**Hand-over after the visit to the spraying contractors' group**

They treat small, steep plots where a tractor can't go. Battery drones cost them too much time on the charger. They want a hybrid petrol-electric spraying quadcopter with a 16 L spray tank, and we expect to build 100 a year.

What it must do:
- Carry a full 16 L and fly for 30 minutes on one fill of petrol.
- Empty the tank in 10 minutes or less, over a swath of at least 3 m from 2 m above the crop.
- Weigh no more than 48 kg at take-off, everything full.
- If the engine dies with full tanks, keep flying under control for at least one minute, so that it can land.
- Let the pilot stop both rotors and engine by radio.

Size and handling:
- It works from a cleared pad. The turning rotors must stay within a square of 2.25 m.
- Standing on the ground it may be 600 mm high, because a shelf sits above it in their vans.
- For the road, one person must be able to tuck the rotors in by hand, without tools and without unplugging anything.
- They land on stubble, so everything except the feet must stand at least 60 mm clear of the ground.
- They fill from a hose with a rigid spout 70 mm across, which has to go into the spray tank's opening.

Conditions:
- Summer work at up to 35 °C, in dust, sun, spray drift and spilt petrol.
- Landings with full tanks at 0.5 m/s, many times a day.

Processes and suppliers are open.

**Design reasoning**

## What 16 litres asks of four rotors

I budget 23 kg dry, 16 kg of spray and 2.6 kg of petrol: 41.6 kg. Each rotor then hovers at 41.6 × 9.81 / 4 = 102 N. For the structure I take 200 N at each motor, about twice that.

The 48 kg ceiling isn't the real limit; power is. With 940 mm propellers I estimate 4.6 N m at 2,300 rpm per rotor, or 1.1 kW at the shaft and about 5.1 kW from the bus for all four. Fans, pump and avionics add 0.25 kW. Hover power at a given thrust rises as the propeller shrinks, so 800 mm propellers would need 5.1 × 940/800 = 6.0 kW. I keep 940.

A 1,500 mm diagonal puts neighbouring rotors 1,061 mm apart. That leaves 121 mm between tips and 35 mm from a tip to the body's corner (505 − 470).

## Where the liquid goes

The body is 264 by 528 mm. A spray tank standing wholly on its front part, 264 by 331 mm, would need 16 L / (2.64 × 3.31 dm²) = 183 mm of inside height. With walls, rounded edges, cap and vent it would pass 600 mm, and the load would ride high.

So both tanks reach down through a window in the body. Spray sits ahead of the centre, with the engine and petrol behind it. The petrol outlet lies higher than the carburettor.

Rotational moulding suits 100 tanks a year. It gives hollow HDPE without a blow mould, but its size strays by about 1.1%. The farthest spray-tank bolt is 255 mm from the point that stays centred, so it can wander 2.8 mm either way. Its slot gives 6 mm of travel. Inserts sit in blind pockets, so no fixing enters the liquid. Necks and outlets are turned from HDPE and spin-welded on.

## A body that twists as little as it can

Two 2 mm aluminium decks stand 54 mm apart on 1.5 mm folded walls. The window and two hatches weaken this against the twist of a yaw. Leaving the bays open would be simpler, but a bulkhead at each end of the window and a screwed lid over each hatch turn nose and tail into closed boxes. They also screen the electronics from splashes.

Carbon plate would be lighter. The mass ceiling doesn't demand it, and aluminium sheet can be cut, folded and fitted with pressed-in nuts in any small shop.

## Arms that tuck in with their leads connected

Plug-in arms would break the "no unplugging" rule, so the arms fold. Each is a 30 by 1.5 mm 6061 tube with a section modulus of 912 mm³. At 200 N, less 36 N for the arm's own 1.85 kg at 2 g, bending at the outer body clamp is 164 × 514 mm = 84 N m. That is 92 MPa, against a yield of about 240.

A hinge with a side latch loses on play: 0.1 mm across a 33 mm joint face is 1.3 mm at the rotor. Instead, a threaded sleeve, M36 × 1.5, works as a union nut. Its cone draws the tongue against the fork's stop face. At the front fold, 164 × 420 mm makes about 70 N m. The faces take the push, and thread and cone a pull of about 3 kN. Fork and tongue are 7075. Whether a hand-tight sleeve bears this without loosening or fatigue has to be tested.

The pin guides the swing of 120°. Its friction, about 3 N m, holds a folded arm against 7 N at the motor. The leads cross 14 mm from the pin, three times the diameter of their thickest core.

For the road, friction alone isn't enough: braking at 8 m/s² pushes an arm's 1.85 kg with 15 N. So a hook-and-loop strap ties each folded arm to the leg that it folds toward, looped round the tube next to the pod. The longest loop takes 2 × 316 mm and about 110 round tube and leg, 742 in all; the strap has 900. For flight it comes off the arm and is wound down that leg like a bandage, in about 13 turns that each cover and grip a quarter of the last. It ends 70 mm above the ground.

## Torque at the rotors and at the crank

Direct drive needs no gearbox in the dust. Each outrunner is rated at 5.2 N m against 4.6 in hover. Its 8 N m peak gives about 175 N at 3,000 rpm, 1.7 times hover. Two 6001 bearings carry the shaft, and lift passes through them into a lip of the turned base.

The bought 124 cc twin turns its generator directly: 8 N m at 7,000 rpm is 5.9 kW, and 90% of that gives the bus 5.3 kW. Its peak is 6 kW. The throttle servo has 0.3 N m rated and 0.9 peak.

The engine hangs under a 4 mm tray, and the tray hangs on four rubber isolators. Each cylinder has its own fan and cowl, since hover gives no forward airflow. A sheet shield stands between the carburettor and both mufflers.

## When the engine stops

Two 7S batteries of 4.5 Ah float in series on the bus. They cover rotor peaks: four times 56 A is 224 A, of which the generator gives 116. Hover with full tanks takes up to 5.6 kW, or 108 A at 51.8 V, so they last at most 4.5 / 108 h = 2.5 minutes.

The ignition runs only while the flight controller holds a loop closed. A radio command opens it and disarms the rotors, and a broken wire also stops the engine.

## Spraying from under the nose

Nozzles under the rotors would spread the spray well, but their hoses would have to cross the folds. I hang two 110° nozzles under the battery basket instead. From 2 m, one fan spans 2 × 2 × tan 55° = 5.7 m before the downwash acts on it. At about 2.4 L/min the two empty 16 L in 6.7 minutes.

## Making a hundred a year

- Decks, walls, lids and basket are laser-cut, and folded where needed. Flanges stop short of the corners with 2 mm reliefs.
- Clamps and motor pods are milled; motor bases, bells and shafts, fold parts and caps are turned, with milled details where needed.
- Legs are bent from T4 tube, then aged to T6.
- Mufflers are welded from tube and plate, the engine's covers printed in nylon.
- Engine, motor kits, propellers, speed controllers, pump, sensors and batteries are bought.

## Leads, assembly and service

Generator and batteries feed the bus through 6 AWG cores, the rotors have 12 AWG inside the tubes. A heavy-copper board in the tail bay joins them. The generator's leads have two bends that give with the isolators.

Walls go on the lower deck first, then legs, arms and electronics, then the upper deck. Tanks, engine, basket and pods follow, then propellers, caps and arm straps. The upper deck comes off without loosening the arm clamps. Each tank covers a hatch, so reaching a bay means lifting off its tank.

## Check against the brief

- **16 L:** to be tested; I estimate 16.6 L.
- **30 minutes:** to be tested with a full tank at 35 °C. 3.5 L at 6 L/h gives 35 minutes.
- **Emptying in 10 minutes:** to be tested; 6.7 calculated.
- **3 m swath:** to be tested in the downwash.
- **48 kg:** not shown yet, 41.6 kg by budget. The aluminium frame may add about 1 kg and a brim-full tank 0.6, so the dry mass, leads included, must be summed.
- **One minute without the engine:** to be tested; 2.5 calculated, or 2.0 late in a long flight with a full tank. At 35 °C that may fall to 0.7, which would be a miss.
- **Radio stop:** provided for; to be tested.
- **2.25 m square:** met, 2.00 m.
- **600 mm high:** met, 518 mm over the vent stem.
- **Tucking in:** to be tested. Each arm folds by hand with its leads connected, but the four propellers share one level, so whether all four arms can be fully folded at once is open. Blade angles and an order must be found for it, or two propellers raised.
- **60 mm ground clearance:** met, 70 mm under the drain elbow.
- **70 mm spout:** met, 80 mm bore.
- **0.5 m/s landings:** to be tested. I estimate that the legs bear 0.7 m/s on feet that slide; the engine tray then has little reserve, about 170 MPa against a yield of 193. Feet caught in stubble and daily fatigue are still to be worked out, and may call for stronger legs and a thicker tray.
- **35 °C, dust, sun, spray and petrol:** to be tested, cylinder cooling first. The tanks need UV-stabilised HDPE, and a gutter to keep petrol spilt at the cap off the exhaust pipes.
- **100 a year:** the processes suit it, but machine hours and suppliers' capacity have yet to be worked out.

The weak spots stay open. Just after take-off with full tanks the bus needs 5.4 kW, or up to 5.6 with the aluminium frame's extra kilogram, above the generator's continuous 5.3, until some spray is gone. Even if none is sprayed, 30 minutes burn 2.2 kg of petrol: 42.6 kg at 5.6 kW become 40.4 kg at 0.25 + 5.35 × (40.4/42.6)^1.5 = 5.2 kW. The need stays above 5.3 kW for about 22 minutes, by 0.15 on average, which takes 55 Wh of the batteries' 4.5 × 51.8 = 233. The 178 Wh left still give two minutes without the engine. Heat undoes this: air at 35 °C is 3% thinner than at 25. If the ratings hold at 25, the engine then gives 5.13 kW and the rotors take 1.6% more, which costs 175 Wh. The 58 left last 0.7 minutes, so the generator set must give more or the craft weigh less. Folding has an order: the neighbouring arm must swing aside and the blades be turned first. Hard braking in the van can swing an untied arm out at somebody, so no arm may travel without its strap. A rotor could catch a strap that is left on an arm, or wound loosely on its leg. The straps are red, and the pilot must check all four before starting. Each leg still needs a keeper for its strap.

design.py (build123d, millimetres) builds the pieces and their assembly, and ends with product, the parts list, where each made piece names the folder of its shop programs. Its other words: bodies: what moves as one, the first standing still; joins: how the copies of a body hold; joints: a tree, each at 0 in the pose drawn; stops: copies that meet at the end of a range; cables: drawn only; order: each copy with the way it comes from, and how far; show: about six seconds of the product at work; carries: the load of its use; yearly: how many are made in a year; spec: the ratings, loads, sizes and flows of such a product; drives: what moves each axis; tools: tool points with their payload; balances: it walks, flies, swims or balances. Part 1 of 4:

FILE: design.py
"""Hybrid petrol-electric spraying quadcopter, 16 L. The nose points to +y, the exhausts to -y."""

from functools import cache
from math import acos, atan, cos, degrees, pi, radians, sin, sqrt, tan

from build123d import *


UP = (Align.CENTER, Align.CENTER, Align.MIN)
DOWN = (Align.CENTER, Align.CENTER, Align.MAX)
SIDES = (1, -1)

# ---------------------------------------------------------------- threads
CLEAR = {3: 3.4, 4: 4.5, 5: 5.5, 6: 6.6}  # ISO 273 medium
KEY_FIT = 4.1  # the hole for an M4 screw that stands in a tube as its key
PITCH = {3: 0.5, 4: 0.7, 5: 0.8, 6: 1.0}
CLINCH = {3: (4.2, 6.3, 1.5), 4: (5.4, 7.9, 2), 5: (6.4, 8.7, 2)}  # self-clinching nuts: shank, body, height
SINK_HEAD = 6.7  # head of ISO 10642 M3
WIDE_WASHER = (15, 5.3, 1.2)  # ISO 7093 M5: outside, bore, thickness
LEAD_IN = 0.5

# ---------------------------------------------------------------- layout
WHEELBASE = 1500
ROTOR_XY = WHEELBASE / 2 / sqrt(2)
ARM_ANGLE, ARM_Z = 35, 332
ARM_REACH = 505  # rotor axis to the body's corner
FRONT_FOLD, REAR_FOLD = 420, 382  # rotor axis to the fold
ARM_NAMES = ("front right", "front left", "rear left", "rear right")
ARM_SIGNS = ((1, 1), (-1, 1), (-1, -1), (1, -1))
ARM_HEADINGS = (ARM_ANGLE, 180 - ARM_ANGLE, 180 + ARM_ANGLE, -ARM_ANGLE)
BLADE_HEADINGS = (58, 143, 64, 138)
ROTOR_TURNS = (1, -1, 1, -1)  # 1 is anticlockwise from above

# ---------------------------------------------------------------- body
BODY_X, BODY_Y = 132, 264  # half width, half length
DECK_T, BAY_H = 2, 54
BAY_FLOOR, BAY_ROOF = ARM_Z - BAY_H / 2, ARM_Z + BAY_H / 2
BELLY, DECK_TOP = BAY_FLOOR - DECK_T, BAY_ROOF + DECK_T
ROOT = Vector(ROTOR_XY, ROTOR_XY) - Vector(cos(radians(ARM_ANGLE)), sin(radians(ARM_ANGLE))) * ARM_REACH
SIDE_END = ROOT.Y - (BODY_X - ROOT.X) / tan(radians(ARM_ANGLE))
END_X = ROOT.X - (BODY_Y - ROOT.Y) * tan(radians(ARM_ANGLE))
WINDOW_X, WINDOW_Y, WINDOW_R = 106, 159, 12  # both tanks reach down through it
WALL_T, BEND_R, FLANGE, RELIEF = 1.5, 1.5, 20, 2
WEB_H = BAY_H - 0.4
SIDE_FLANGE_Y, END_FLANGE_X = 208, 80
# A bulkhead and a screwed lid shut each bay, and make it a box that takes the twist of a yaw: 74 N up and down on the diagonals leave the sheet under 115 MPa.
BULKHEAD_X, BULKHEAD_Y, BULKHEAD_FLANGE = 104, WINDOW_Y + 1, 18
HATCH_X, HATCH_SPAN, HATCH_R = 46, (179, 242), 8  # the plugs and fuses are reached through the upper deck
LID_X, LID_SPAN, THIN_T = 60, (163, 259), 1
RAIL_X, END_Y, BULKHEAD_LINE = BODY_X - 12, BODY_Y - 12, BULKHEAD_Y + 10  # screw lines in the flanges
SIDE_SCREW_YS, LID_SCREW_XS, BULKHEAD_SCREW_X, END_BOLT_X = (-180, -140, 10, 140, 180), (-52, 0, 52), 94, 36
TANK_BOLT_X, SPRAY_BOLT_YS, FUEL_BOLT_YS = 114, (-30, 198), (-120, -198)
WEEP_AT, WEEP_D = (84, 240), 4  # what comes in by the vents drains out
VENT_W, VENT_PITCH, VENT_TOP, VENT_LENGTHS = 3, 8, 24, (10, 7, 6, 7, 10)
KEY_HOLE = 8  # lets a hex key, or the head of an M4 screw, through a wall
GROMMET_HOLE, GROMMET_BORE, LEAD_HOLE, LEAD_BORE = 13, 10, 6, 3.5
ANTENNA_Y, ANTENNA_D, ANTENNA_H, TONGUE_W = 297, 50, 14, 56
MAST_D, MAST_H, MAST_FOOT, MAST_SCREWS = 10, 60, (32, 6), 22  # lifts the satellite antenna over the tank's nose
ANTENNA_LEAD, RADAR_LEAD, PUMP_LEAD, METER_LEAD, COAX_LEADS = (32, 350), (-24, 347), (-48, 327), (31, 319), [(54, 316), (44, 316)]  # x and z in the nose wall
NOSE_LEADS = [ANTENNA_LEAD, RADAR_LEAD, PUMP_LEAD, METER_LEAD, *COAX_LEADS]
DISPLAY_X, DISPLAY_Z, DISPLAY_W, DISPLAY_T, DISPLAY_SCREWS = 48, 331, 48, 14, 30
SCREEN_AT, SCREEN_W, SCREEN_H = (-2, 4), 22, 11
SOCKET_X, SOCKET_Z, SOCKET_W, SOCKET_H, SOCKET_SCREWS = -13, 344, 36, 9, 46
CAMERA_Z, CAMERA_SCREWS = 331, 22

# ---------------------------------------------------------------- arms
TUBE_D, TUBE_WALL = 30, 1.5
CLAMP_W, CLAMP_T, CLAMP_BOLT, CLAMP_GAP, CLAMP_R = 50, 10, 20, 0.2, 2  # bolts at 2 N m leave the gap open and the tube round
CLAMP_SINK, CLAMP_TAP, ROOF_SCREW, ROOF_TAP = (7.5, 7), 11, 9, 10
CLAMP_DEPTHS, KEY_DEPTH, STUB_DEPTH = (9, 43), 26, 50  # in from the corner
# The pin is a coiled spring pin that stays tight in the tongue's eye. It has no play, and its friction of about 3 N m keeps a folded arm in place up to a tilt of 25 degrees.
FOLD_RANGE, PIN_OFFSET, PIN_D, PIN_L, PIN_PRESS = 120, 10.5, 6, 20, 0.06  # the sleeve passes over the pin's ends
KNUCKLE_R, KNUCKLE_BLEND, KNUCKLE_ROOM = 5.5, 5.5, 10
TONGUE_T, SLOT_W, SLOT_DEPTH = 13, 13.1, 7
FOLD_BORE, WAY_OFFSET, WAY_DEPTH = 16, -3.5, 12  # the leads cross the fold 14 from the pin, which is three diameters
BUSH_BORE, BUSH_FLANGE = 14, 18
FERRULE_D, FORK_L, RING_D, RING_AT = 34, 45, 39, (-21, -17)
LOCK_D, LOCK_PITCH = 36, 1.5  # M36 x 1.5
FORK_SEAT, FORK_BORE, FERRULE_SCREW = 15, 30.2, 35
ORING_ID, ORING_CORD, GROOVE_D, GROOVE_AT = 33.5, 1.5, 33.8, (-16, -14)  # squeezed 20% by the sleeve, which it keeps from shaking loose
HEAD_D, HEAD_L, SPIGOT_D, SPIGOT_L, SPIGOT_BORE = 34.2, 14, 26.8, 40, 19
SPIGOT_SCREWS, SUNK = (14, 30), 0.4
# The sleeve is a union nut: it screws onto the fork's nose, and its cone draws the tongue's head against the fork's stop face. It stays clear of the fork's ring.
# Twice the hover's thrust bends the fold with 70 N m: the stop faces take the push, and thread and cone the pull of 3 kN.
SLEEVE_D, SLEEVE_FROM, SLEEVE_TO, SLEEVE_LAND, SLEEVE_LIP = 40, RING_AT[1] + 0.5, 18, 36.2, 30.4
SLEEVE_THREAD, SLEEVE_RELIEF, SLEEVE_BORE, SLEEVE_TRAVEL, SEAT_ANGLE = (-13.5, -3), (36.4, 1), 34.4, 36, 30


def lock_seat(d):
    """This diameter, and the station at which the cone of sleeve and tongue has it."""
    return d, HEAD_L - (d - TUBE_D) / 2 / tan(radians(SEAT_ANGLE))


FORK_OUTSIDE = [(FERRULE_D - 1, -FORK_L), (FERRULE_D, -FORK_L + 0.5), (FERRULE_D, RING_AT[0]), (RING_D, RING_AT[0]), (RING_D, RING_AT[1]),
                (LOCK_D, RING_AT[1]), (LOCK_D, -1.5), (FERRULE_D - 1, 0), (FERRULE_D - 1, KNUCKLE_R)]
FORK_INSIDE = [(FORK_BORE + 1, -FORK_L), (FORK_BORE, -FORK_L + LEAD_IN), (FORK_BORE, -FORK_SEAT), (0, -FORK_SEAT), (0, KNUCKLE_R)]
TONGUE_END = HEAD_L + SPIGOT_L
TONGUE_OUTSIDE = [(FERRULE_D - 1, -KNUCKLE_R), (FERRULE_D - 1, 0), (HEAD_D, 0.6), lock_seat(HEAD_D), lock_seat(TUBE_D), (SPIGOT_D, HEAD_L), (SPIGOT_D, TONGUE_END - 1), (SPIGOT_D - 2, TONGUE_END)]
TONGUE_INSIDE = [(0, -KNUCKLE_R), (0, WAY_DEPTH), (SPIGOT_BORE, WAY_DEPTH), (SPIGOT_BORE, TONGUE_END - LEAD_IN), (SPIGOT_BORE + 1, TONGUE_END)]
SLEEVE_OUTSIDE = [(SLEEVE_D - 0.6, SLEEVE_FROM), (SLEEVE_D, SLEEVE_FROM + 0.3), (SLEEVE_D, SLEEVE_TO - 1.5), (SLEEVE_D - 3, SLEEVE_TO)]
SLEEVE_INSIDE = [(SLEEVE_LAND + 0.6, SLEEVE_FROM), (SLEEVE_LAND, SLEEVE_FROM + 0.8), (SLEEVE_LAND, SLEEVE_THREAD[0]), (LOCK_D, SLEEVE_THREAD[0]), (LOCK_D, SLEEVE_THREAD[1]),
                 (SLEEVE_RELIEF[0], SLEEVE_THREAD[1]), SLEEVE_RELIEF, (SLEEVE_BORE, SLEEVE_RELIEF[1]), lock_seat(SLEEVE_BORE), lock_seat(SLEEVE_LIP), (SLEEVE_LIP, SLEEVE_TO)]

# ---------------------------------------------------------------- pods
POD_L, POD_W, POD_H, POD_WALL, POD_ROOF = 100, 78, 35, 3.5, 4
NECK_W, NECK_END, COLLAR_W, COLLAR_L, POD_BLEND = 36, 86, 42, 6, 6.5
SHOULDER_X, SHOULDER_L, SHOULDER_Y, SHOULDER_W, SHOULDER_DEPTH = -67, 26, 17.5, 10, 5
SHOULDERS = [(SHOULDER_X, s * SHOULDER_Y) for s in SIDES]
EAR_X, EAR_L, EAR_W, EAR_TOP, EAR_SCREW_Z, EAR_SCREWS = -69, 22, 16, 25, 21, 12
EAR_HOLES = [EAR_X + s * EAR_SCREWS / 2 for s in SIDES]
SLIT_W, SLIT_END, TUBE_SEAT, POD_BORE, POD_WAY = 3, 56, 49, 30.1, 24
POD_KEY = 70  # a screw from below sets the rotor's axis upright within 0.2 degrees, and keeps the pod on its tube
SINK_L, SINK_W, SINK_T, SINK_PLAY = 96, 74, 2, 0.2
FIN_L, FIN_W, FIN_H, FIN_GAP, FIN_PITCH, FINS = 76, 54, 11, 6, 7.5, 7
FIN_GAPS = [(i - (FINS - 1) / 2) * FIN_PITCH for i in range(FINS)]
SINK_SCREWS, BOSS_R, POCKET_BLEND = (36, 62), 4.5, 5.5
SINK_HOLES = [(s * SINK_SCREWS[0] / 2, e * SINK_SCREWS[1] / 2) for s in SIDES for e in SIDES]
SINK_TAP = 9
ESC_X, ESC_SIZE = 4, (72, 38, 20)
FOOT_PCD, FOOT_SPIGOT, FOOT_DEPTH, FOOT_HOLE = 46, 34, 1.5, 25
FOOT_RECESS = FOOT_DEPTH + 0.3  # the spigot only centres the motor, which bears on its flange
PHASE_X, PHASE_HOLE, PHASE_CLEAR, PHASE_BORE = 35, 12, 12.4, 10.5  # the bush is tight in the pod, and clocks the motor's base with play
FRONT_STUB_L, FRONT_TUBE_L = ARM_REACH + STUB_DEPTH - FRONT_FOLD - FORK_SEAT, FRONT_FOLD - HEAD_L - TUBE_SEAT
REAR_STUB_L, REAR_TUBE_L = ARM_REACH + STUB_DEPTH - REAR_FOLD - HEAD_L, REAR_FOLD - FORK_SEAT - TUBE_SEAT

# ---------------------------------------------------------------- motors; z = 0 is the top of the pod
MOTOR_D, BASE_D, BASE_T = 108, 106, 3
BEARING_ID, BEARING_OD, BEARING_W, INNER_RING = 12, 28, 8, 17.1  # 6001-2RS
BEARING_ZS = (-FOOT_DEPTH, 16)
BEARING_TOP = BEARING_ZS[1] + BEARING_W
SPACER_L = BEARING_ZS[1] - BEARING_ZS[0] - BEARING_W
STATOR_D, STATOR_BORE, STATOR_Z, STATOR_H, STATOR_SLOTS = 96, 36, 7, 15, 24
COIL_R, END_TURN = (31, 45), 3
MAGNET_OD, MAGNET_ID, MAGNET_T, MAGNET_Z, MAGNET_H, POLES = 105, 97, 2, 6, 17, 28
BELL_Z, BELL_WEB, BELL_TOP, HUB_D, HUB_Z = 4, (28, 30.5), 32.5, 38, 26
BELL_WINDOWS, BELL_WINDOW_D, BELL_WINDOW_R = 6, 24, 35
COVER_T, ADAPTER_T, PROP_HUB_T, HUB_PLATE_T = 1.5, 7.5, 8, 2
ADAPTER_Z = BELL_TOP + COVER_T
PROP_Z = ADAPTER_Z + ADAPTER_T
PROP_PCD, PILOT_D = 28, 10  # face of the 37 inch propeller
SHAFT_D, SHAFT_FIT, SHAFT_HEAD, SHAFT_HEAD_T, SHAFT_END, SHAFT_TAP = 12, 0.03, 16, 2.5, 0.3 - FOOT_DEPTH, 14
BASE_TOP = BEARING_TOP + 1.2
BASE_OUTSIDE = [(FOOT_SPIGOT - 0.65, -FOOT_DEPTH), (FOOT_SPIGOT - 0.05, 0.3 - FOOT_DEPTH), (FOOT_SPIGOT - 0.05, 0), (BASE_D - 1, 0), (BASE_D, 0.5), (BASE_D, BASE_T), (56, BASE_T), (56, STATOR_Z),
                (STATOR_BORE - 0.04, STATOR_Z), (STATOR_BORE - 0.04, BASE_TOP - 1), (STATOR_BORE - 2, BASE_TOP)]
BASE_INSIDE = [(BEARING_OD + 1, -FOOT_DEPTH), (BEARING_OD, LEAD_IN - FOOT_DEPTH), (BEARING_OD, BEARING_TOP), (24, BEARING_TOP), (24, BASE_TOP)]
BELL_OUTSIDE = [(MOTOR_D, BELL_Z), (MOTOR_D, BELL_WEB[1] - 0.5), (MOTOR_D - 1, BELL_WEB[1]), (HUB_D, BELL_WEB[1]), (HUB_D, BELL_TOP)]
BELL_INSIDE = [(MAGNET_OD + 0.65, BELL_Z), (MAGNET_OD + 0.05, BELL_Z + 0.3), (MAGNET_OD + 0.05, MAGNET_Z + MAGNET_H), (MAGNET_OD - 2, MAGNET_Z + MAGNET_H), (MAGNET_OD - 2, BELL_WEB[0])]
BELL_BOSSES = [(HUB_D, HUB_Z), (SHAFT_HEAD, BEARING_TOP)]  # diameter and underside
SHAFT_OUTSIDE = [(SHAFT_D - 1, SHAFT_END), (SHAFT_D, SHAFT_END + LEAD_IN), (SHAFT_D, BEARING_TOP), (SHAFT_D + SHAFT_FIT, BEARING_TOP + 0.5), (SHAFT_D + SHAFT_FIT, BELL_TOP), (SHAFT_HEAD, BELL_TOP),
                 (SHAFT_HEAD, BELL_TOP + SHAFT_HEAD_T), (PILOT_D - 0.04, BELL_TOP + SHAFT_HEAD_T), (PILOT_D - 0.04, PROP_Z + 6.5), (PILOT_D - 1, PROP_Z + 7)]
ADAPTER_OUTSIDE = [(HUB_D - 1, 0), (HUB_D, 0.5), (HUB_D, ADAPTER_T - 0.5), (HUB_D - 1, ADAPTER_T)]
ADAPTER_INSIDE = [(SHAFT_HEAD + 1, 0), (SHAFT_HEAD + 1, 1.3), (PILOT_D + 1, 1.3), (PILOT_D, 1.3 + LEAD_IN), (PILOT_D, ADAPTER_T)]
OUTER_SPACER, INNER_SPACER = (27.9, 25), (16, 12.1)
PROP_D, PROP_PITCH, PROP_HUB_D = 940, 318, 46
# blade stations: radius, leading edge, trailing edge, thickness, share of the full twist
BLADE = [(8, 18, -17, 6.5, 0), (28, 19, -14, 6.5, 0.05), (48, 21, -15, 6.5, 0.45), (68, 25, -28, 6.5, 0.8), (92, 30, -41, 6.5, 0.95), (122, 32, -48, 6.5, 1), (160, 32, -51, 6.2, 1),
         (228, 31, -47, 5.6, 1), (306, 30, -37, 4.6, 1), (376, 29, -25, 3.6, 1), (419, 28, -16, 3, 1), (446, 25, -10, 2.4, 1), (462, 16, -7, 1.8, 1), (PROP_D / 2, 2, -5, 1, 1)]
STEEPEST_BLADE = 20

# ---------------------------------------------------------------- landing gear
LEG_D, LEG_WALL, LEG_BEND = 20, 2, 40  # on feet that slide, the legs bear 8 g or a landing at 0.7 m/s with full tanks; the autopilot lands at 0.5
LEG_Z = BELLY - LEG_D / 2
KNEE_OUT, TRACK, FOOT_Y, LEG_END_Y = 36, 492, 340, 262
ARM_STRAP_D, ARM_STRAP_L, ARM_STRAP_AT = 23.7, 212, 27  # 900 of strap wound down a leg from under its knee, each turn a quarter over the last; for the road it ties a folded arm to that leg
SKID_D, SKID_WALL, RING_OD, RING_L = 16, 1.5, 26, 7
SKID_Z, SKID_L = RING_OD / 2, 2 * (LEG_END_Y - RING_L)
LEG_SPIGOT, SKID_SPIGOT, COLLAR_BORE, CROSS_PIN_D, CROSS_PIN_AT = (LEG_D - 2 * LEG_WALL - 0.2, 22), (12.8, 28), 8, 3, 13
COLLAR_PINS = (-CROSS_PIN_AT, RING_L + CROSS_PIN_AT)
GUARD_L, GUARD_RIBS, GUARD_BORE = 100, 5, 15.5
SADDLE_R, SADDLE_EAR = 16, 10
LEG_PLUG_L, LEG_PLUG_HEAD, KEY_SEAT, KEY_AT = 46, 2, 6.5, STUB_DEPTH - KEY_DEPTH  # fills the leg under its saddles and its key screw
LEG_PLUG_OUTSIDE = [(LEG_D - 2, -LEG_PLUG_HEAD), (LEG_D - 1, 0.5 - LEG_PLUG_HEAD), (LEG_D - 1, 0), (LEG_SPIGOT[0], 0), (LEG_SPIGOT[0], LEG_PLUG_L - 1), (LEG_SPIGOT[0] - 2, LEG_PLUG_L)]
COLLAR_OUTSIDE = [(SKID_SPIGOT[0] - 2, -SKID_SPIGOT[1]), (SKID_SPIGOT[0], 1 - SKID_SPIGOT[1]), (SKID_SPIGOT[0], 0), (RING_OD - 1, 0), (RING_OD, 0.5), (RING_OD, RING_L - 0.5), (RING_OD - 1, RING_L),
                  (LEG_SPIGOT[0], RING_L), (LEG_SPIGOT[0], RING_L + LEG_SPIGOT[1] - 1), (LEG_SPIGOT[0] - 2, RING_L + LEG_SPIGOT[1])]

# ---------------------------------------------------------------- tanks
PAD_T, TANK_WALL, TANK_R, SUMP_R, DRAFT = 3.5, 3, 8, 10, 1
FOAM_T, PAD_SPAN, PAD_Y, PAD_R, PAD_HOLE = 5, (WINDOW_X + 1, BODY_X - 3), 208, 3, 7  # the spacers let the tanks squeeze the foam by 30%
TANK_Z = DECK_TOP + PAD_T
PARTING_Z = TANK_Z + TANK_R
SEAM_Y, SEAM_GAP, SEAM_TOP, SEAM_X, SEAM_SHOULDER = -68, 1.6, 440, 56, 406  # the two mouldings meet at the crease with a gap for their scatter
SEAM_RIDGE, SEAM_EDGE = (SEAM_X, SEAM_Y, SEAM_TOP), (BODY_X, SEAM_Y, SEAM_SHOULDER)
TANK_TOP, RIDGE_X, RIDGE_Y, CROWN_X, CROWN_Y, SHOULDER_Z = 477, 77, 135, 26, 15, 414
NOSE_TOP, NOSE_SHOULDER_Y, TAIL_TOP = 434, 192, 401
SUMP_X, SPRAY_SUMP, FUEL_SUMP = WINDOW_X - 2, (-59, WINDOW_Y - 2), (2 - WINDOW_Y, -77)
SPRAY_FLOOR, FUEL_FLOOR, DRAIN_Y, DRAIN_FLAT, FLOOR_SLOPE = 106, 270, 70, 30, 10
SUMP_RAKE = 5  # the spray sump's back leans away from the inlets of the fans
# The wall closes over pegs in the mould, and knurled inserts are pressed hot into the blind pockets that these leave, so no fixing passes into a tank.
POCKET_D, POCKET_L, INSERT_PRESS, INSERT_L = 8, 12, 0.08, 11
SPACER_D, SPACER_WALL, SPACER_HOLE, TANK_SPACER_L = 10, 2, 10.3, TANK_Z - BAY_FLOOR
# A moulding's size strays by 1.1%, so its bolts and spacers stand in slots. These point to the middle of its two bolts at the crease, which keeps it centred and the crease's gap open.
SPRAY_SLOTS, FUEL_SLOTS, SPACER_SLACK = (3, 6), (3, 4), 1.5  # the bolts' travel, and how much of it they have within their spacers
FILLER_Y, FILLER_HOLE, FUEL_CAP_Y, FUEL_HOLE = 76, 86, -112, 25
TAIL_SLOPE = degrees(atan((SEAM_TOP - TAIL_TOP) / (BODY_Y + SEAM_Y)))
FUEL_CAP_Z = SEAM_TOP + (FUEL_CAP_Y - SEAM_Y) * tan(radians(TAIL_SLOPE))
FUEL_OUTLET_AT, DRAIN_HOLE, OUTLET_HOLE = (-80, -132), 20, 16
CAP_PITCH, NECK_FLANGE, GASKET_T, GASKET_SQUEEZE = 3, 2, 2, 0.4
FILLER_THREAD, FILLER_BORE, FILLER_H, FILLER_FLANGE = 96, 80, 19, 102
FILLER_CAP_D, FILLER_RIB, FILLER_RIBS, FILLER_CAP_H, FILLER_DISH = 104, 1.2, 18, 23, 76
FUEL_THREAD, FUEL_BORE, FUEL_H, FUEL_FLANGE = 32, 20, 19, 48
FUEL_CAP_D, FUEL_CAP_H, FUEL_LOBES, LOBE_CUT_R, LOBE_DEPTH, LOBE_H = 44, 23, 6, 9, 3, 12
CAP_Z = NECK_FLANGE + 0.2  # a cap's rim meets the flange before its gasket is squeezed more than 30%
VENT_D, VENT_BORE, VENT_HEAD = 4, 1.5, 7
VENT_STEM = 16  # stands up from the filler cap


def neck_outside(hole, flange, thread, height):
    """A weld-on neck: spigot, flange, thread relief, thread."""
    root = thread - 1.4 * CAP_PITCH
    return [(hole - 1.2, -TANK_WALL), (hole - 0.2, LEAD_IN - TANK_WALL), (hole - 0.2, 0), (flange, 0), (flange, NECK_FLANGE), (root, NECK_FLANGE), (root, NECK_FLANGE + 5),
            (thread, NECK_FLANGE + 5), (thread, height - 1.5), (thread - 3, height)]


def cap_inside(thread, neck_height):
    """A cap's hollow: lead-in, thread, and the relief that keeps the gasket."""
    roof = neck_height + GASKET_T - GASKET_SQUEEZE - CAP_Z
    return [(thread + 2, 0), (thread, 1), (thread, roof - 5), (thread + 1, roof - 5), (thread + 1, roof)]


FILLER_NECK_OUTSIDE = neck_outside(FILLER_HOLE, FILLER_FLANGE, FILLER_THREAD, FILLER_H)
FUEL_NECK_OUTSIDE = neck_outside(FUEL_HOLE, FUEL_FLANGE, FUEL_THREAD, FUEL_H)
FILLER_CAP_INSIDE, FUEL_CAP_INSIDE = cap_inside(FILLER_THREAD, FILLER_H), cap_inside(FUEL_THREAD, FUEL_H)
FILLER_LIP, FILLER_CROWN, FILLER_DISH_DEPTH, FILLER_PIP = 2, 4, 2, 8
FILLER_CAP_OUTSIDE = [(FILLER_CAP_D + 2 * FILLER_RIB, 0), (FILLER_CAP_D + 2 * FILLER_RIB, FILLER_CAP_H - FILLER_CROWN - 1), (FILLER_CAP_D, FILLER_CAP_H - FILLER_CROWN - 1), (FILLER_CAP_D, FILLER_CAP_H - FILLER_CROWN)]
FUEL_CAP_OUTSIDE = [(FUEL_CAP_D, 0), (FUEL_CAP_D, FUEL_CAP_H - 1), (FUEL_CAP_D - 2, FUEL_CAP_H)]
DRAIN_THREAD, DRAIN_PITCH, DRAIN_H = 16, 1.5, 10  # M16 x 1.5 port
DRAIN_OUTSIDE = [(DRAIN_HOLE - 0.2, -TANK_WALL), (DRAIN_HOLE - 0.2, 0), (32, 0), (32, 3), (26, 3), (26, DRAIN_H - 1), (24, DRAIN_H)]
OUTLET_THREAD, OUTLET_H = 12, 10  # M12 x 1.5 port
OUTLET_OUTSIDE = [(OUTLET_HOLE - 0.2, -TANK_WALL), (OUTLET_HOLE - 0.2, 0), (24, 0), (24, 3), (20, 3), (20, OUTLET_H - 1), (18, OUTLET_H)]
COCK_DROP, COCK_REACH, COCK_BORE = 7, 23, 3  # the cock lies within the window, and lifts out with its tank
ELBOW_THREAD_L, ELBOW_BORE, STRAINER_L = 12, 11, 22

# ---------------------------------------------------------------- generator set
CRANK_Y, TRAY_Z = -150, 232
TRAY_T, TRAY_BEND = 4, 5  # the plate alone carries the engine between the isolators
TRAY_TOP = TRAY_Z + TRAY_T
TRAY_X, TRAY_REAR, TRAY_FRONT, TRAY_EAR, TRAY_SKIRT, TRAY_TABS, TRAY_NOTCH = 100, -262, -70, 32, 22, (20, 82), -244
POSTS = [(s * x, y) for x, y in ((53, -234), (RAIL_X, -85)) for s in SIDES]
POST_D, POST_TAP, ISOLATOR_D, ISOLATOR_H, ISOLATOR_STUD = 18, 14, 28, 20, 12
POST_L = BELLY - TRAY_TOP - ISOLATOR_H
POST_OUTSIDE = [(POST_D - 1, 0), (POST_D, 0.5), (POST_D, POST_L - 0.5), (POST_D - 1, POST_L)]
ENGINE_SCREWS, CONTROLLER_SCREWS, CONTROLLER_Y, CONTROLLER_SIZE, CONTROLLER_FOOT = 40, (142, 68), -126, (130, 92, 24), 4
# The controller's fins face the tray, away from the petrol. Both cowls bleed 10 L/s into them, which carries its 160 W off at a rise of 55 K.
CONTROLLER_FIN_H, CONTROLLER_FIN_PITCH, CONTROLLER_FIN_GAP, CONTROLLER_GAPS = 14, 4, 3, 31
BLEED_X, BLEED_Y = (40, 62), (-113, -104)
STATOR_LEAD_Y, STATOR_HOLE, STATOR_WAY = -95, 20, 16
FUEL_HOSE_AT, SERVO_LEAD_AT = (-10, -204), (14, -220)
ROD_D, ROD_BEND, ROD_X, ROD_Y, ROD_HUMP, ROD_KNEE_Y, ROD_TIP = 6, 9, 97, -259, (9, 22, 13), -178, (128, -150)
ROD_Z = TRAY_TOP + ROD_D / 2
ROD_HALF = [(ROD_HUMP[0], ROD_Y, ROD_Z + ROD_HUMP[2]), (ROD_HUMP[1], ROD_Y, ROD_Z), (ROD_X, ROD_Y, ROD_Z), (ROD_X, ROD_KNEE_Y, ROD_Z), (*ROD_TIP, ROD_Z)]
ROD_CORNERS = [(-x, y, z) for x, y, z in ROD_HALF[::-1]] + ROD_HALF
CLIP_Y, CLIP_REACH = -190, 10
# A cylinder has 0.1 m2 of fins in a shut aluminium cowl. Its fan drives 2 m3/min through them at 35 m/s, which takes 2.1 kW off at 240 C and leaves at 85 C.
CYLINDER_ZS, BARREL_D = {1: 179, -1: 189}, 50
COWL_X, COWL_Y, COWL_Z, COWL_T = (43, 106), (-26, 36), 38, 1  # y from the crank, z from the cylinder's axis
BARREL_FINS, BARREL_FIN_PITCH, BARREL_FIN_T = 16, 4, 1.2
FAN_X, FAN_Y, FAN_W, FAN_T, FAN_BORE, FAN_SCREWS, FAN_TAP = 72, 47, 80, 38, 77, 71.5, 10  # face of an 80 mm fan
INTAKE_Z, INTAKE_FACE, THROTTLE_Y, THROTTLE_RANGE, THROTTLE_SCREWS, FILTER_Y = 185, -196, -222, 80, 48, (-240, -282)
INTAKE_BORE, SHIELD_X, SHIELD_END, SHIELD_H = 24, 34, -242, 70  # the shield stands between the petrol and both mufflers
THROTTLE_FLANGE, INTAKE_GASKET_T = (60, 36), 0.5  # a gasket lies on each side of the shield
SHIELD_FACE = INTAKE_FACE + INTAKE_GASKET_T + THIN_T
ENGINE_FACE = SHIELD_FACE + INTAKE_GASKET_T
PULSE_X, PULSE_DROP, PULSE_D = 12, 12, 3  # the crankcase's pulses pass gaskets and shield, and work the carburettor's pump
GENERATOR_D, GENERATOR_Z, BACK_PLATE = 122, 88, (112, 116)
SHROUD_L, SHROUD_WALL, SHROUD_SCREWS, SHROUD_SCREW_Z, PLUG_X = 86, 2, 54, 195, 114
SHROUD_GAP = 4  # the nylon is only a cover, and keeps this far from the cowl
WASHER_T = 0.8  # ISO 7089 M4
SHROUD = [(83, 228.5), (125, 228.5), (125, 186), (137, 170), (104, 131), (92, 130), (83, 138)]
CAN_D, CAN_WALL, CAN_Y, CAN_Z, CAN_L, LID_D, LID_T = 42.4, 1.5, -212, 142, 74, 44, 1.5
PIPE_D, PIPE_WALL, PIPE_Z, PIPE_END, PIPE_INSIDE = 22, 1, 161, -332, 14
PIPE_L = CAN_Y - PIPE_INSIDE - PIPE_END
# Two short bolts draw a muffler's flange solid onto the port's face; one is reached down a well through the can. The ring's crush is set by its recess in the engine.
PORT_X, PORT_FACE, PORT_ZS, WELL_ZS, EAR_ZS = 61, -180, {1: 179, -1: 202}, {1: 200, -1: 181}, {1: 134, -1: 223}
PORT_FLANGE_T, PORT_FLANGE_D, WELL_FLANGE_D, PORT_EAR_W, PORT_TAP, EXHAUST_RING = 5, 32, 18, 14, 13, (28, 20, 2)
STUB_L = PORT_FACE - 1 - CAN_Y - PIPE_INSIDE
WELL_D, WELL_WALL, BOLT_TUBE_L, DRIVER_HOLE = 12, 1.5, 49, 6

# ---------------------------------------------------------------- nose equipment
BASKET_TOP, BASKET_X, BASKET_REAR, BASKET_LIP, BASKET_TABS, RADAR_TAB = 201, 118, 158, 20, (46, 110), (40, 64)  # hangs low enough for the plugs to be pulled over the batteries
BASKET_Z = BASKET_TOP - WALL_T
BASKET_BOLTS = [(s * END_BOLT_X, y) for y in (BULKHEAD_LINE, END_Y) for s in SIDES]
BASKET_POST_D, BASKET_POST_WALL = 10, 2
BATTERY_SIZE, BATTERY_Y, STRAP_W, STRAP_T = (165, 34, 56), 211, 20, 1.5
BATTERY_Z = BASKET_TOP + FOAM_T
PUMP_X, PUMP_Z, PUMP_INLET_Y, PUMP_PORT_Y, PUMP_END, METER_X = -70, BASKET_TOP - 36, 176, 192, 266, 30
PUMP_FEET = [(PUMP_X + s * 15, y) for s in SIDES for y in (190, 232)]
METER_FEET = [(METER_X + s * 8, PUMP_PORT_Y) for s in SIDES]
ALTIMETER_AT, ALTIMETER_SIZE, ALTIMETER_SCREWS = (70, 241), (56, 36, 16), 40  # ahead of the nozzles and their hose
ALTIMETER_FEET = [(ALTIMETER_AT[0] + s * ALTIMETER_SCREWS / 2, ALTIMETER_AT[1]) for s in SIDES]
PUMP_BARB, METER_BARB, NOZZLE_BARB, ELBOW_DROP, ELBOW_REACH = 40, 26, 18, 16, 26
RADAR_Z, RADAR_SIZE, RADAR_SCREWS = BASKET_TOP + 37, (64, 48, 16), 44
NOZZLE_X, NOZZLE_TIP, NOZZLE_LINK_Z, NOZZLE_THREAD = 108, 95, 120, 12
AERIAL_AT, AERIAL_D, AERIAL_L, AERIAL_PITCH, AERIAL_STUD = (108, 250), 10, 108, 0.75, 10  # both hang under the basket, clear of the metal bay and the liquid
POWER_PLUG, POWER_PLUG_SCREWS, BATTERY_PLUG_AT, BATTERY_HOOD = (32, 18), 44, (62, 187.5), (-23, 26)  # face of an AS150U
FUSE_SIZE = (52, 17, 15)
AVIONICS_Y, FC_SIZE, HUB_SIZE = 220, (73, 46, 19), (56, 40, 12)
POWER_MODULE_X, POWER_MODULE_SIZE, DRIVER_Y, DRIVER_SIZE, RECEIVER_AT, RECEIVER_SIZE = -48, (20, 44, 17), 227, (20, 30, 10), (48, 213), (20, 30, 14)

# ---------------------------------------------------------------- distribution board
BOARD_Y, BOARD_L, BOARD_W, BOARD_T, BOARD_R, BOARD_HOLE, STANDOFF_L = -211, 112, 64, 2, 4, 3.2, 8
BOARD_Z = BELLY + STANDOFF_L
BOARD_TOP = BOARD_Z + BOARD_T
BOARD_HOLES = [(s * x, y) for x, y in ((51, 19), (42, -26)) for s in SIDES]
MOTOR_PLUGS, MOTOR_PLUG = [(-2, 22), (-28, 22), (-46, 4), (46, 4)], (10, 18, 32)
PACK_PLUG, PACK_HOOD, GENERATOR_PLUG, GENERATOR_HOOD = (22, 22), 18, (-10, 0), 30
GENERATOR_FLANGE = (2, BOARD_Z - BAY_FLOOR - 2)  # off the board, to clear the pins of its neighbours, and thickness
MOTOR_PINS, POWER_PINS = [(0, 3.6, 4.5), (0, -3.6, 4.5)], [(-8, 0, 7), (8, 0, 7)]  # x, y and hole, plus before minus
LOOP_PINS = [(0, 3.5, 1), (0, -3.5, 1)]  # the generator plug's contacts for the ignition loop
GENERATOR_PINS = [(-y, -x, hole) for x, y, hole in POWER_PINS + LOOP_PINS]  # it hangs under the board, turned a quarter
SIGNAL_PLUGS, SIGNAL_PLUG = [(-27, 6), (20, 4), (SOCKET_X, -26), (-27, -6)], (14, 6, 11)  # avionics supply, flight controller, service socket, pump supply


# ================================================================ shared features
def along_arm(depth, across=0, sx=1, sy=1):
    """A point in plan, `depth` in from a corner of the body."""
    a = radians(ARM_ANGLE)
    return (sx * (ROOT.X - depth * cos(a) - across * sin(a)), sy * (ROOT.Y - depth * sin(a) + across * cos(a)))


CLAMP_BOLTS, ROOF_SCREWS = ([along_arm(d, s * across, *signs) for signs in ARM_SIGNS for d in CLAMP_DEPTHS for s in SIDES] for across in (CLAMP_BOLT, ROOF_SCREW))
KEY_SCREWS = [along_arm(KEY_DEPTH, 0, *signs) for signs in ARM_SIGNS]
# the screws of the right and left walls, the nose and tail walls, and the two bulkheads
WALL_ROWS = [*[[(s * RAIL_X, y) for y in SIDE_SCREW_YS] for s in SIDES], *[[(x, e * END_Y) for x in LID_SCREW_XS] for e in SIDES],
             *[[(x, e * BULKHEAD_LINE) for x in (-BULKHEAD_SCREW_X, *LID_SCREW_XS, BULKHEAD_SCREW_X)] for e in SIDES]]
WALL_SCREWS = sum(WALL_ROWS, [])
LID_SCREWS = [(x, y) for x, y in WALL_SCREWS if abs(x) < LID_X]
RIM_SCREWS = [place for place in WALL_SCREWS if place not in LID_SCREWS]
SPRAY_BOLTS, FUEL_BOLTS = ([(s * TANK_BOLT_X, y) for y in ys for s in SIDES] for ys in (SPRAY_BOLT_YS, FUEL_BOLT_YS))
TANK_BOLTS = SPRAY_BOLTS + FUEL_BOLTS
BATTERY_PLUGS = [(s * BATTERY_PLUG_AT[0], BATTERY_PLUG_AT[1]) for s in SIDES]
PLUG_SCREWS = [(x + e * POWER_PLUG_SCREWS / 2, y) for x, y in BATTERY_PLUGS for e in SIDES]
GENERATOR_AT = (GENERATOR_PLUG[0], BOARD_Y + GENERATOR_PLUG[1])
GENERATOR_SCREWS = [(GENERATOR_AT[0], GENERATOR_AT[1] + e * POWER_PLUG_SCREWS / 2) for e in SIDES]
STANDOFFS = [(x, BOARD_Y + y) for x, y in BOARD_HOLES]
MAST_FEET = [(s * MAST_SCREWS / 2, ANTENNA_Y) for s in SIDES]
CONTROLLER_FEET = [(s * CONTROLLER_SCREWS[0] / 2, CONTROLLER_Y + e * CONTROLLER_SCREWS[1] / 2) for s in SIDES for e in SIDES]
ENGINE_FEET = [(s * ENGINE_SCREWS / 2, CRANK_Y + e * ENGINE_SCREWS / 2) for s in SIDES for e in SIDES]
FAN_HOLES = [(s * FAN_SCREWS / 2, e * FAN_SCREWS / 2) for s in SIDES for e in SIDES]
FAN_TAPS = [(s * FAN_X + dx, FAN_Y, z + dz) for s, z in CYLINDER_ZS.items() for dx, dz in FAN_HOLES]
PORT_BOLTS = [(s * PORT_X, zs[s]) for s in SIDES for zs in (WELL_ZS, EAR_ZS)]
CLIP_SCREWS = [(s * (ROD_X - CLIP_REACH), CLIP_Y) for s in SIDES]
NOZZLES = [(s * NOZZLE_X, PUMP_PORT_Y) for s in SIDES]
AERIALS = [(s * AERIAL_AT[0], AERIAL_AT[1]) for s in SIDES]


def circle_of(diameter, count, start=45):
    return [(diameter / 2 * cos(radians(start + 360 * i / count)), diameter / 2 * sin(radians(start + 360 * i / count))) for i in range(count)]


def holes(places, diameter):
    """Round holes in the sketch that is being built."""
    with Locations(*places):
        Circle(diameter / 2, mode=Mode.SUBTRACT)


def tank_slots(width, slack=0):
    """The slots for both tanks' bolts or spacers, in the sketch that is being built."""
    for ys, travels in ((SPRAY_BOLT_YS, SPRAY_SLOTS), (FUEL_BOLT_YS, FUEL_SLOTS)):
        for y, travel in zip(ys, travels):
            slant = degrees(atan((y - ys[0]) / TANK_BOLT_X))
            with Locations(*[Pos(s * TANK_BOLT_X, y) * Rot(0, 0, s * slant) for s in SIDES]):
                SlotCenterToCenter(travel - slack, width, mode=Mode.SUBTRACT)


def rod(start, way, diameter, length, mode=Mode.ADD):
    """A round boss, or a hole, in the part that is being built."""
    with Locations(Plane(start, z_dir=way)):
        Cylinder(diameter / 2, length, align=UP, mode=mode)


def bore(start, way, diameter, length):
    rod(start, way, diameter, length, Mode.SUBTRACT)


def block(x, y, z, radius=0, mode=Mode.ADD):
    """A block between two values of each coordinate, with rounded upright edges."""
    with BuildSketch(Plane.XY.offset(min(z))) as plan:
        with Locations((sum(x) / 2, sum(y) / 2)):
            size = abs(x[1] - x[0]), abs(y[1] - y[0])
            RectangleRounded(*size, radius) if radius else Rectangle(*size)
    extrude(plan.sketch, amount=abs(z[1] - z[0]), mode=mode)


def half_section(outside, inside=None, axis=Axis.Z):
    """The section of a turned piece from its outlines, each a list of (diameter, station)."""
    inside = inside or 0
    if not isinstance(inside, list):
        inside = [(inside, outside[0][1]), (inside, outside[-1][1])]
    points = [(d / 2, z) if axis == Axis.Z else (z, d / 2) for d, z in outside + inside[::-1]]
    with BuildSketch(Plane.XZ) as section:
        with BuildLine():
            Polyline(*points, close=True)
        make_face()
    return section.sketch


def turned(outside, inside=None):
    with BuildPart() as part:
        revolve(half_section(outside, inside), Axis.Z)
    return part.part


def tube(diameter, wall, length):
    with BuildPart() as part:
        with BuildSketch():
            Circle(diameter / 2)
            Circle(diameter / 2 - wall, mode=Mode.SUBTRACT)
        extrude(amount=length)
    return part.part


def folded_section(points, thickness, radius, plane):
    """The section of bent sheet whose outer face runs anticlockwise through the points."""
    points = [Vector(p) for p in points]
    normals = [(b - a).normalized().rotate(Axis.Z, 90) for a, b in zip(points, points[1:])]
    shifts = [normals[0], *((a + b) / (1 + a.dot(b)) for a, b in zip(normals, normals[1:])), normals[-1]]
    inner = [p + n * thickness for p, n in zip(points, shifts)]
    with BuildSketch(plane) as section:
        with BuildLine():
            FilletPolyline(*points, radius=radius + thickness)
            FilletPolyline(*inner, radius=radius)
            Line(points[0], inner[0])
            Line(points[-1], inner[-1])
        make_face()
    return section.sketch


def bent_stock(corners, radius, diameter, wall=None):
    """Rod or tube bent round the corners of a path."""
    with BuildPart() as part:
        with BuildLine() as path:
            for start, middle, end in rounded_path(corners, radius):
                ThreePointArc(start, middle, end) if middle else Line(start, end)
        with BuildSketch(Plane(corners[0], z_dir=Vector(corners[1]) - Vector(corners[0]))):
            Circle(diameter / 2)
            if wall:
                Circle(diameter / 2 - wall, mode=Mode.SUBTRACT)
        sweep(path=path.wire())
    return part.part


def rounded_path(corners, radius):
    """Straights (start, None, end) and bends (start, middle, end) of a path with rounded corners."""
    corners = [Vector(c) for c in corners]
    here, legs = corners[0], []
    for before, corner, after in zip(corners, corners[1:], corners[2:]):
        a, b = (corner - before).normalized(), (after - corner).normalized()
        half = acos(a.dot(b)) / 2
        start, end = corner - a * radius * tan(half), corner + b * radius * tan(half)
        legs += [(here, None, start), (start, corner + (b - a).normalized() * radius * (1 / cos(half) - 1), end)]
        here = end
    return legs + [(here, None, corners[-1])]


# ================================================================ body
def deck_outline():
    with BuildSketch() as plan:
        quarter = [(BODY_X, SIDE_END), (END_X, BODY_Y)]
        half = quarter + [(-x, y) for x, y in quarter[::-1]]
        Polygon(*half, *[(-x, -y) for x, y in half], align=None)
        fillet(plan.vertices(), BEND_R + WALL_T)
        RectangleRounded(2 * WINDOW_X, 2 * WINDOW_Y, WINDOW_R, mode=Mode.SUBTRACT)
        holes(WALL_SCREWS, CLEAR[3])
    return plan.sketch


def make_lower_deck():
    with BuildPart() as part:
        with BuildSketch():
            add(deck_outline())
            holes(CLAMP_BOLTS, CLEAR[4])
            holes(KEY_SCREWS, CLINCH[4][0])
            holes(POSTS, CLEAR[6])
            holes(BASKET_BOLTS, CLEAR[5])
            tank_slots(CLEAR[5])
            holes(STANDOFFS + PLUG_SCREWS, CLINCH[3][0])
            holes(GENERATOR_SCREWS, CLEAR[3])
            holes([(sx * WEEP_AT[0], sy * WEEP_AT[1]) for sx, sy in ARM_SIGNS], WEEP_D)
            with Locations(*BATTERY_PLUGS, Pos(*GENERATOR_AT) * Rot(0, 0, 90)):
                RectangleRounded(POWER_PLUG[0] + 0.6, POWER_PLUG[1] + 0.6, 2, mode=Mode.SUBTRACT)
        extrude(amount=DECK_T)
    return part.part


def make_upper_deck():
    with BuildPart() as part:
        with BuildSketch():
            add(deck_outline())
            with Locations((0, ANTENNA_Y)):
                Circle(TONGUE_W / 2)
                Rectangle(TONGUE_W, ANTENNA_Y - BODY_Y + 2, align=(Align.CENTER, Align.MAX))
            with Locations(*[(0, e * sum(HATCH_SPAN) / 2) for e in SIDES]):
                RectangleRounded(2 * HATCH_X, HATCH_SPAN[1] - HATCH_SPAN[0], HATCH_R, mode=Mode.SUBTRACT)
            holes(ROOF_SCREWS, CLEAR[4])
            tank_slots(SPACER_HOLE, SPACER_SLACK)
            holes(MAST_FEET, CLEAR[3])
            holes([(0, ANTENNA_Y)], LEAD_HOLE)
        extrude(amount=DECK_T)
    return part.part


def make_hatch_lid():
    """Drawn for the nose. It lies on the deck in a film of sealant that doesn't set."""
    with BuildPart() as part:
        with BuildSketch():
            with Locations((0, sum(LID_SPAN) / 2)):
                RectangleRounded(2 * LID_X, LID_SPAN[1] - LID_SPAN[0], HATCH_R / 2)
            holes([(x, y) for x, y in LID_SCREWS if y > 0], CLEAR[3])
        extrude(amount=THIN_T)
    return part.part


def channel(face, plane, flange=FLANGE):
    """The section of a wall: a web at `face` and two flanges that point to its lower side."""
    return folded_section([(face - flange, -BAY_H / 2), (face, -BAY_H / 2), (face, BAY_H / 2), (face - flange, BAY_H / 2)], WALL_T, BEND_R, plane)


def flange_holes(places, diameter, flanges=SIDES):
    for x, y in places:
        for s in flanges:
            bore((x, y, 0), (0, 0, s), diameter, BAY_H)


def side_wall(side):
    relief_z = BAY_H / 2 - WALL_T - BEND_R - 1
    with BuildPart() as part:
        block((BODY_X - WALL_T, BODY_X), (1 - SIDE_END, SIDE_END - 1), (-WEB_H / 2, WEB_H / 2))
        for s in SIDES:
            block((0, BODY_X), (-SIDE_FLANGE_Y - RELIEF, SIDE_FLANGE_Y + RELIEF), (s * relief_z, s * BAY_H), mode=Mode.SUBTRACT)
        extrude(channel(BODY_X, Plane.XZ), amount=SIDE_FLANGE_Y, both=True)
        flange_holes(WALL_ROWS[0], CLINCH[3][0])
        with BuildSketch():
            for y, travel in zip(SPRAY_BOLT_YS + FUEL_BOLT_YS, SPRAY_SLOTS + FUEL_SLOTS):
                with Locations((TANK_BOLT_X - FLANGE / 2, y)):
                    SlotCenterToCenter(FLANGE, SPACER_D + travel)
        extrude(amount=BAY_H, both=True, mode=Mode.SUBTRACT)
        flange_holes([POSTS[2]], CLEAR[6], (-side,))
        flange_holes([POSTS[2]], KEY_HOLE, (side,))
    return part.part

def make_right_wall():
    return side_wall(1)


def make_left_wall():
    """Built as the right wall upside down, and turned over into its place."""
    return side_wall(-1)


def end_wall():
    """A wall for the nose, with the two corner panels that the arms pass through."""
    tip = along_arm(0, 0.5 - (BODY_X - ROOT.X) / sin(radians(ARM_ANGLE)))
    relief_z = BAY_H / 2 - WALL_T - BEND_R - 1
    with BuildPart() as part:
        extrude(folded_section([tip, (END_X, BODY_Y), (-END_X, BODY_Y), (-tip[0], tip[1])], WALL_T, BEND_R, Plane.XY), amount=WEB_H / 2, both=True)
        for s in SIDES:
            block((-END_FLANGE_X - RELIEF, END_FLANGE_X + RELIEF), (0, BODY_Y), (s * relief_z, s * BAY_H), mode=Mode.SUBTRACT)
        extrude(channel(BODY_Y, Plane.YZ), amount=END_FLANGE_X, both=True)
        flange_holes(WALL_ROWS[2], CLINCH[3][0])
        for s in SIDES:
            out = Vector(s * cos(radians(ARM_ANGLE)), sin(radians(ARM_ANGLE)))
            with BuildSketch(Plane((s * ROOT.X, ROOT.Y, 0), x_dir=out.rotate(Axis.Z, 90), z_dir=out)):
                Circle(TUBE_D / 2 + 0.5)
                for i, length in enumerate(VENT_LENGTHS):
                    with Locations(*[((i - len(VENT_LENGTHS) // 2) * VENT_PITCH, e * (VENT_TOP - length / 2)) for e in SIDES]):
                        SlotOverall(length, VENT_W, rotation=90)
            extrude(amount=-WALL_T, mode=Mode.SUBTRACT)
    return part.part


def web_holes(places, diameter):
    for x, z in places:
        bore((x, BODY_Y, z - ARM_Z), (0, -1, 0), diameter, WALL_T)


def make_nose_wall():
    with BuildPart() as part:
        add(end_wall())
        flange_holes(BASKET_BOLTS[2:], CLINCH[5][0], (-1,))
        web_holes([(s * CAMERA_SCREWS / 2, CAMERA_Z) for s in SIDES], CLEAR[3])
        web_holes([(0, CAMERA_Z), *NOSE_LEADS], LEAD_HOLE)
    return part.part


def make_tail_wall():
    """Built facing the nose and turned into its place, so x runs the other way."""
    with BuildPart() as part:
        add(end_wall())
        web_holes([(-DISPLAY_X + s * DISPLAY_SCREWS / 2, DISPLAY_Z) for s in SIDES], CLEAR[3])
        web_holes([(-SOCKET_X + s * SOCKET_SCREWS / 2, SOCKET_Z) for s in SIDES], CLEAR[3])
        with BuildSketch(Plane.XZ.offset(-BODY_Y)):
            with Locations((-SOCKET_X, SOCKET_Z - ARM_Z)):
                RectangleRounded(SOCKET_W + 0.6, SOCKET_H + 0.6, 2)
        extrude(amount=WALL_T, mode=Mode.SUBTRACT)
    return part.part


def make_bulkhead():
    """Drawn for the tail; turned about, it stands at the nose and carries the basket's rear nuts. The cables pass its ends."""
    with BuildPart() as part:
        extrude(channel(-BULKHEAD_Y, Plane.YZ, BULKHEAD_FLANGE), amount=BULKHEAD_X, both=True)
        flange_holes(WALL_ROWS[5], CLINCH[3][0])
        flange_holes([(x, -y) for x, y in BASKET_BOLTS[:2]], CLINCH[5][0], (-1,))
    return part.part


def clamp_half():
    """Half of a split clamp; the tube lies along z, and the deck at +y."""
    with BuildPart() as part:
        with BuildSketch() as plan:
            with Locations((0, CLAMP_GAP)):
                Rectangle(CLAMP_W, BAY_H / 2 - CLAMP_GAP, align=(Align.CENTER, Align.MIN))
            fillet(plan.vertices(), CLAMP_R / 2)
            Circle(TUBE_D / 2, mode=Mode.SUBTRACT)
        extrude(amount=CLAMP_T / 2, both=True)
    return part.part


def make_arm_saddle():
    """The lower half. The leg's bolts fix it to the lower deck before the arm is laid in; the clamp's bolts enter the same holes from above."""
    with BuildPart() as part:
        add(clamp_half())
        for s in SIDES:
            bore((s * CLAMP_BOLT, 0, 0), (0, 1, 0), 4 - PITCH[4], BAY_H)
            bore((s * CLAMP_BOLT, CLAMP_GAP, 0), (0, 1, 0), 4, CLAMP_TAP)
            bore((s * CLAMP_BOLT, BAY_H / 2, 0), (0, -1, 0), 4, CLAMP_TAP)
    return part.part


def make_arm_clamp():
    """The upper half. Its bolts are sunk and the upper deck has screws of its own, so the deck comes off while the arms stay tight."""
    with BuildPart() as part:
        add(clamp_half())
        for s in SIDES:
            bore((s * CLAMP_BOLT, 0, 0), (0, 1, 0), CLEAR[4], BAY_H)
            bore((s * CLAMP_BOLT, BAY_H / 2, 0), (0, -1, 0), *CLAMP_SINK)
            bore((s * ROOF_SCREW, BAY_H / 2, 0), (0, -1, 0), 4, ROOF_TAP)
    return part.part


def make_tank_spacer():
    """It drops through the upper deck and the notches of a side wall, and spans a slot of the lower deck; the tank's insert is drawn down onto it."""
    return tube(SPACER_D, SPACER_WALL, TANK_SPACER_L)


def make_tank_pad():
    """The right strip, at its free thickness; turned over, it is the left one."""
    with BuildPart() as part:
        with BuildSketch():
            with Locations((sum(PAD_SPAN) / 2, 0)):
                RectangleRounded(PAD_SPAN[1] - PAD_SPAN[0], 2 * PAD_Y, PAD_R)
            holes(TANK_BOLTS[::2], SPACER_D)
            holes(WALL_ROWS[0], PAD_HOLE)
        extrude(amount=FOAM_T)
    return part.part


# ================================================================ arms
def arm_tube(length, on_spigot, in_body):
    """A tube along z whose end at z = 0 goes onto a fold's tongue or into its fork."""
    with BuildPart() as part:
        add(tube(TUBE_D, TUBE_WALL, length))
        for s in SIDES:
            if on_spigot:
                for station in SPIGOT_SCREWS:
                    countersink(Plane((0, s * (TUBE_D / 2 - SUNK), station), z_dir=(0, s, 0)), 3)
            else:
                bore((0, 0, FERRULE_SCREW - FORK_SEAT), (0, s, 0), 3, TUBE_D)
        if in_body:
            bore((0, 0, length - KEY_AT), (1, 0, 0), KEY_FIT, TUBE_D)
        else:
            bore((0, 0, length - POD_KEY + TUBE_SEAT), (-1, 0, 0), KEY_FIT, TUBE_D)
    return part.part


def countersink(seat, hole):
    """A 90 degree seat for an M3 head that lies flush with the plane, and the hole under it."""
    with Locations(seat):
        Cone(hole / 2, SINK_HEAD / 2, (SINK_HEAD - hole) / 2, align=DOWN, mode=Mode.SUBTRACT)
        Cone(SINK_HEAD / 2, SINK_HEAD / 2 + 1, 1, align=UP, mode=Mode.SUBTRACT)
        Cylinder(hole / 2, 7, align=DOWN, mode=Mode.SUBTRACT)


def make_front_stub():
    return arm_tube(FRONT_STUB_L, on_spigot=False, in_body=True)


def make_rear_stub():
    return arm_tube(REAR_STUB_L, on_spigot=True, in_body=True)


def make_front_arm_tube():
    return arm_tube(FRONT_TUBE_L, on_spigot=True, in_body=False)


def make_rear_arm_tube():
    return arm_tube(REAR_TUBE_L, on_spigot=False, in_body=False)


def knuckle_plan(side):
    """What a half of the fold keeps, seen along the pin: a face that meets when the arm is straight, the knuckle, and a bevel that meets when it is folded."""
    far, bevel = FERRULE_D, radians(FOLD_RANGE / 2)
    with BuildSketch() as plan:
        corner = (side * far * sin(bevel), PIN_OFFSET + far * cos(bevel))
        Polygon(*[(0, -far), (side * 2 * far, -far), (side * 2 * far, corner[1]), corner, (0, PIN_OFFSET)][::side], align=None)
        with Locations((0, PIN_OFFSET)):
            Circle(KNUCKLE_R)
        fillet([v for v in plan.vertices() if abs((Vector(v) - Vector(0, PIN_OFFSET)).length - KNUCKLE_R) < 0.01 and side * v.X > -0.01], KNUCKLE_BLEND)
    return plan.sketch


def slot_plan():
    with BuildSketch(Plane.YZ) as plan:
        with Locations((RING_D / 4, 0)):
            SlotCenterToCenter(RING_D / 2, SLOT_W)
    return plan.sketch


def make_fold_fork():
    with BuildPart() as part:
        revolve(half_section(FORK_OUTSIDE, FORK_INSIDE, Axis.X), Axis.X)
        revolve(half_section([(RING_D, x) for x in GROOVE_AT], GROOVE_D, Axis.X), Axis.X, mode=Mode.SUBTRACT)
        extrude(knuckle_plan(-1), amount=RING_D, both=True, mode=Mode.INTERSECT)
        extrude(slot_plan(), amount=SLOT_DEPTH, both=True, mode=Mode.SUBTRACT)
        bore((0, PIN_OFFSET, -RING_D / 2), (0, 0, 1), PIN_D, RING_D)
        bore((KNUCKLE_R, WAY_OFFSET, 0), (-1, 0, 0), FOLD_BORE, KNUCKLE_R + FORK_SEAT)
        bore((-FERRULE_SCREW, -RING_D / 2, 0), (0, 1, 0), 3, RING_D)
    return part.part


def make_fold_tongue():
    with BuildPart() as part:
        revolve(half_section(TONGUE_OUTSIDE, TONGUE_INSIDE, Axis.X), Axis.X)
        extrude(knuckle_plan(1), amount=RING_D, both=True, mode=Mode.INTERSECT)
        for s in SIDES:
            bore((0, PIN_OFFSET, s * TONGUE_T / 2), (0, 0, s), 2 * KNUCKLE_ROOM, RING_D)
            for station in SPIGOT_SCREWS:
                countersink(Plane((HEAD_L + station, s * (TUBE_D / 2 - SUNK), 0), z_dir=(0, s, 0)), 3)
        bore((0, PIN_OFFSET, -RING_D / 2), (0, 0, 1), PIN_D, RING_D)
        bore((-KNUCKLE_R, WAY_OFFSET, 0), (1, 0, 0), FOLD_BORE, KNUCKLE_R + WAY_DEPTH)
    return part.part


def make_lock_sleeve():
    with BuildPart() as part:
        revolve(half_section(SLEEVE_OUTSIDE, SLEEVE_INSIDE, Axis.X), Axis.X)
    return part.part


# ================================================================ pods and motors
def pod_plan():
    with BuildSketch() as plan:
        SlotOverall(POD_L, POD_W)
        Rectangle(NECK_END, NECK_W, align=(Align.MAX, Align.CENTER))
        with Locations((COLLAR_L / 2 - NECK_END, 0)):
            RectangleRounded(COLLAR_L, COLLAR_W, 1)
        offset(amount=POD_BLEND)
        offset(amount=-POD_BLEND)
    return plan.sketch


def pod_pocket():
    with BuildSketch() as plan:
        SlotOverall(POD_L - 2 * POD_WALL, POD_W - 2 * POD_WALL)
        with GridLocations(*SINK_SCREWS, 2, 2):
            Circle(BOSS_R, mode=Mode.SUBTRACT)
        offset(amount=-POCKET_BLEND)
        offset(amount=POCKET_BLEND)
    return plan.sketch


def ear_plan():
    with BuildSketch() as plan:
        with Locations((EAR_X, 0)):
            RectangleRounded(EAR_L, EAR_W, 2)
    return plan.sketch
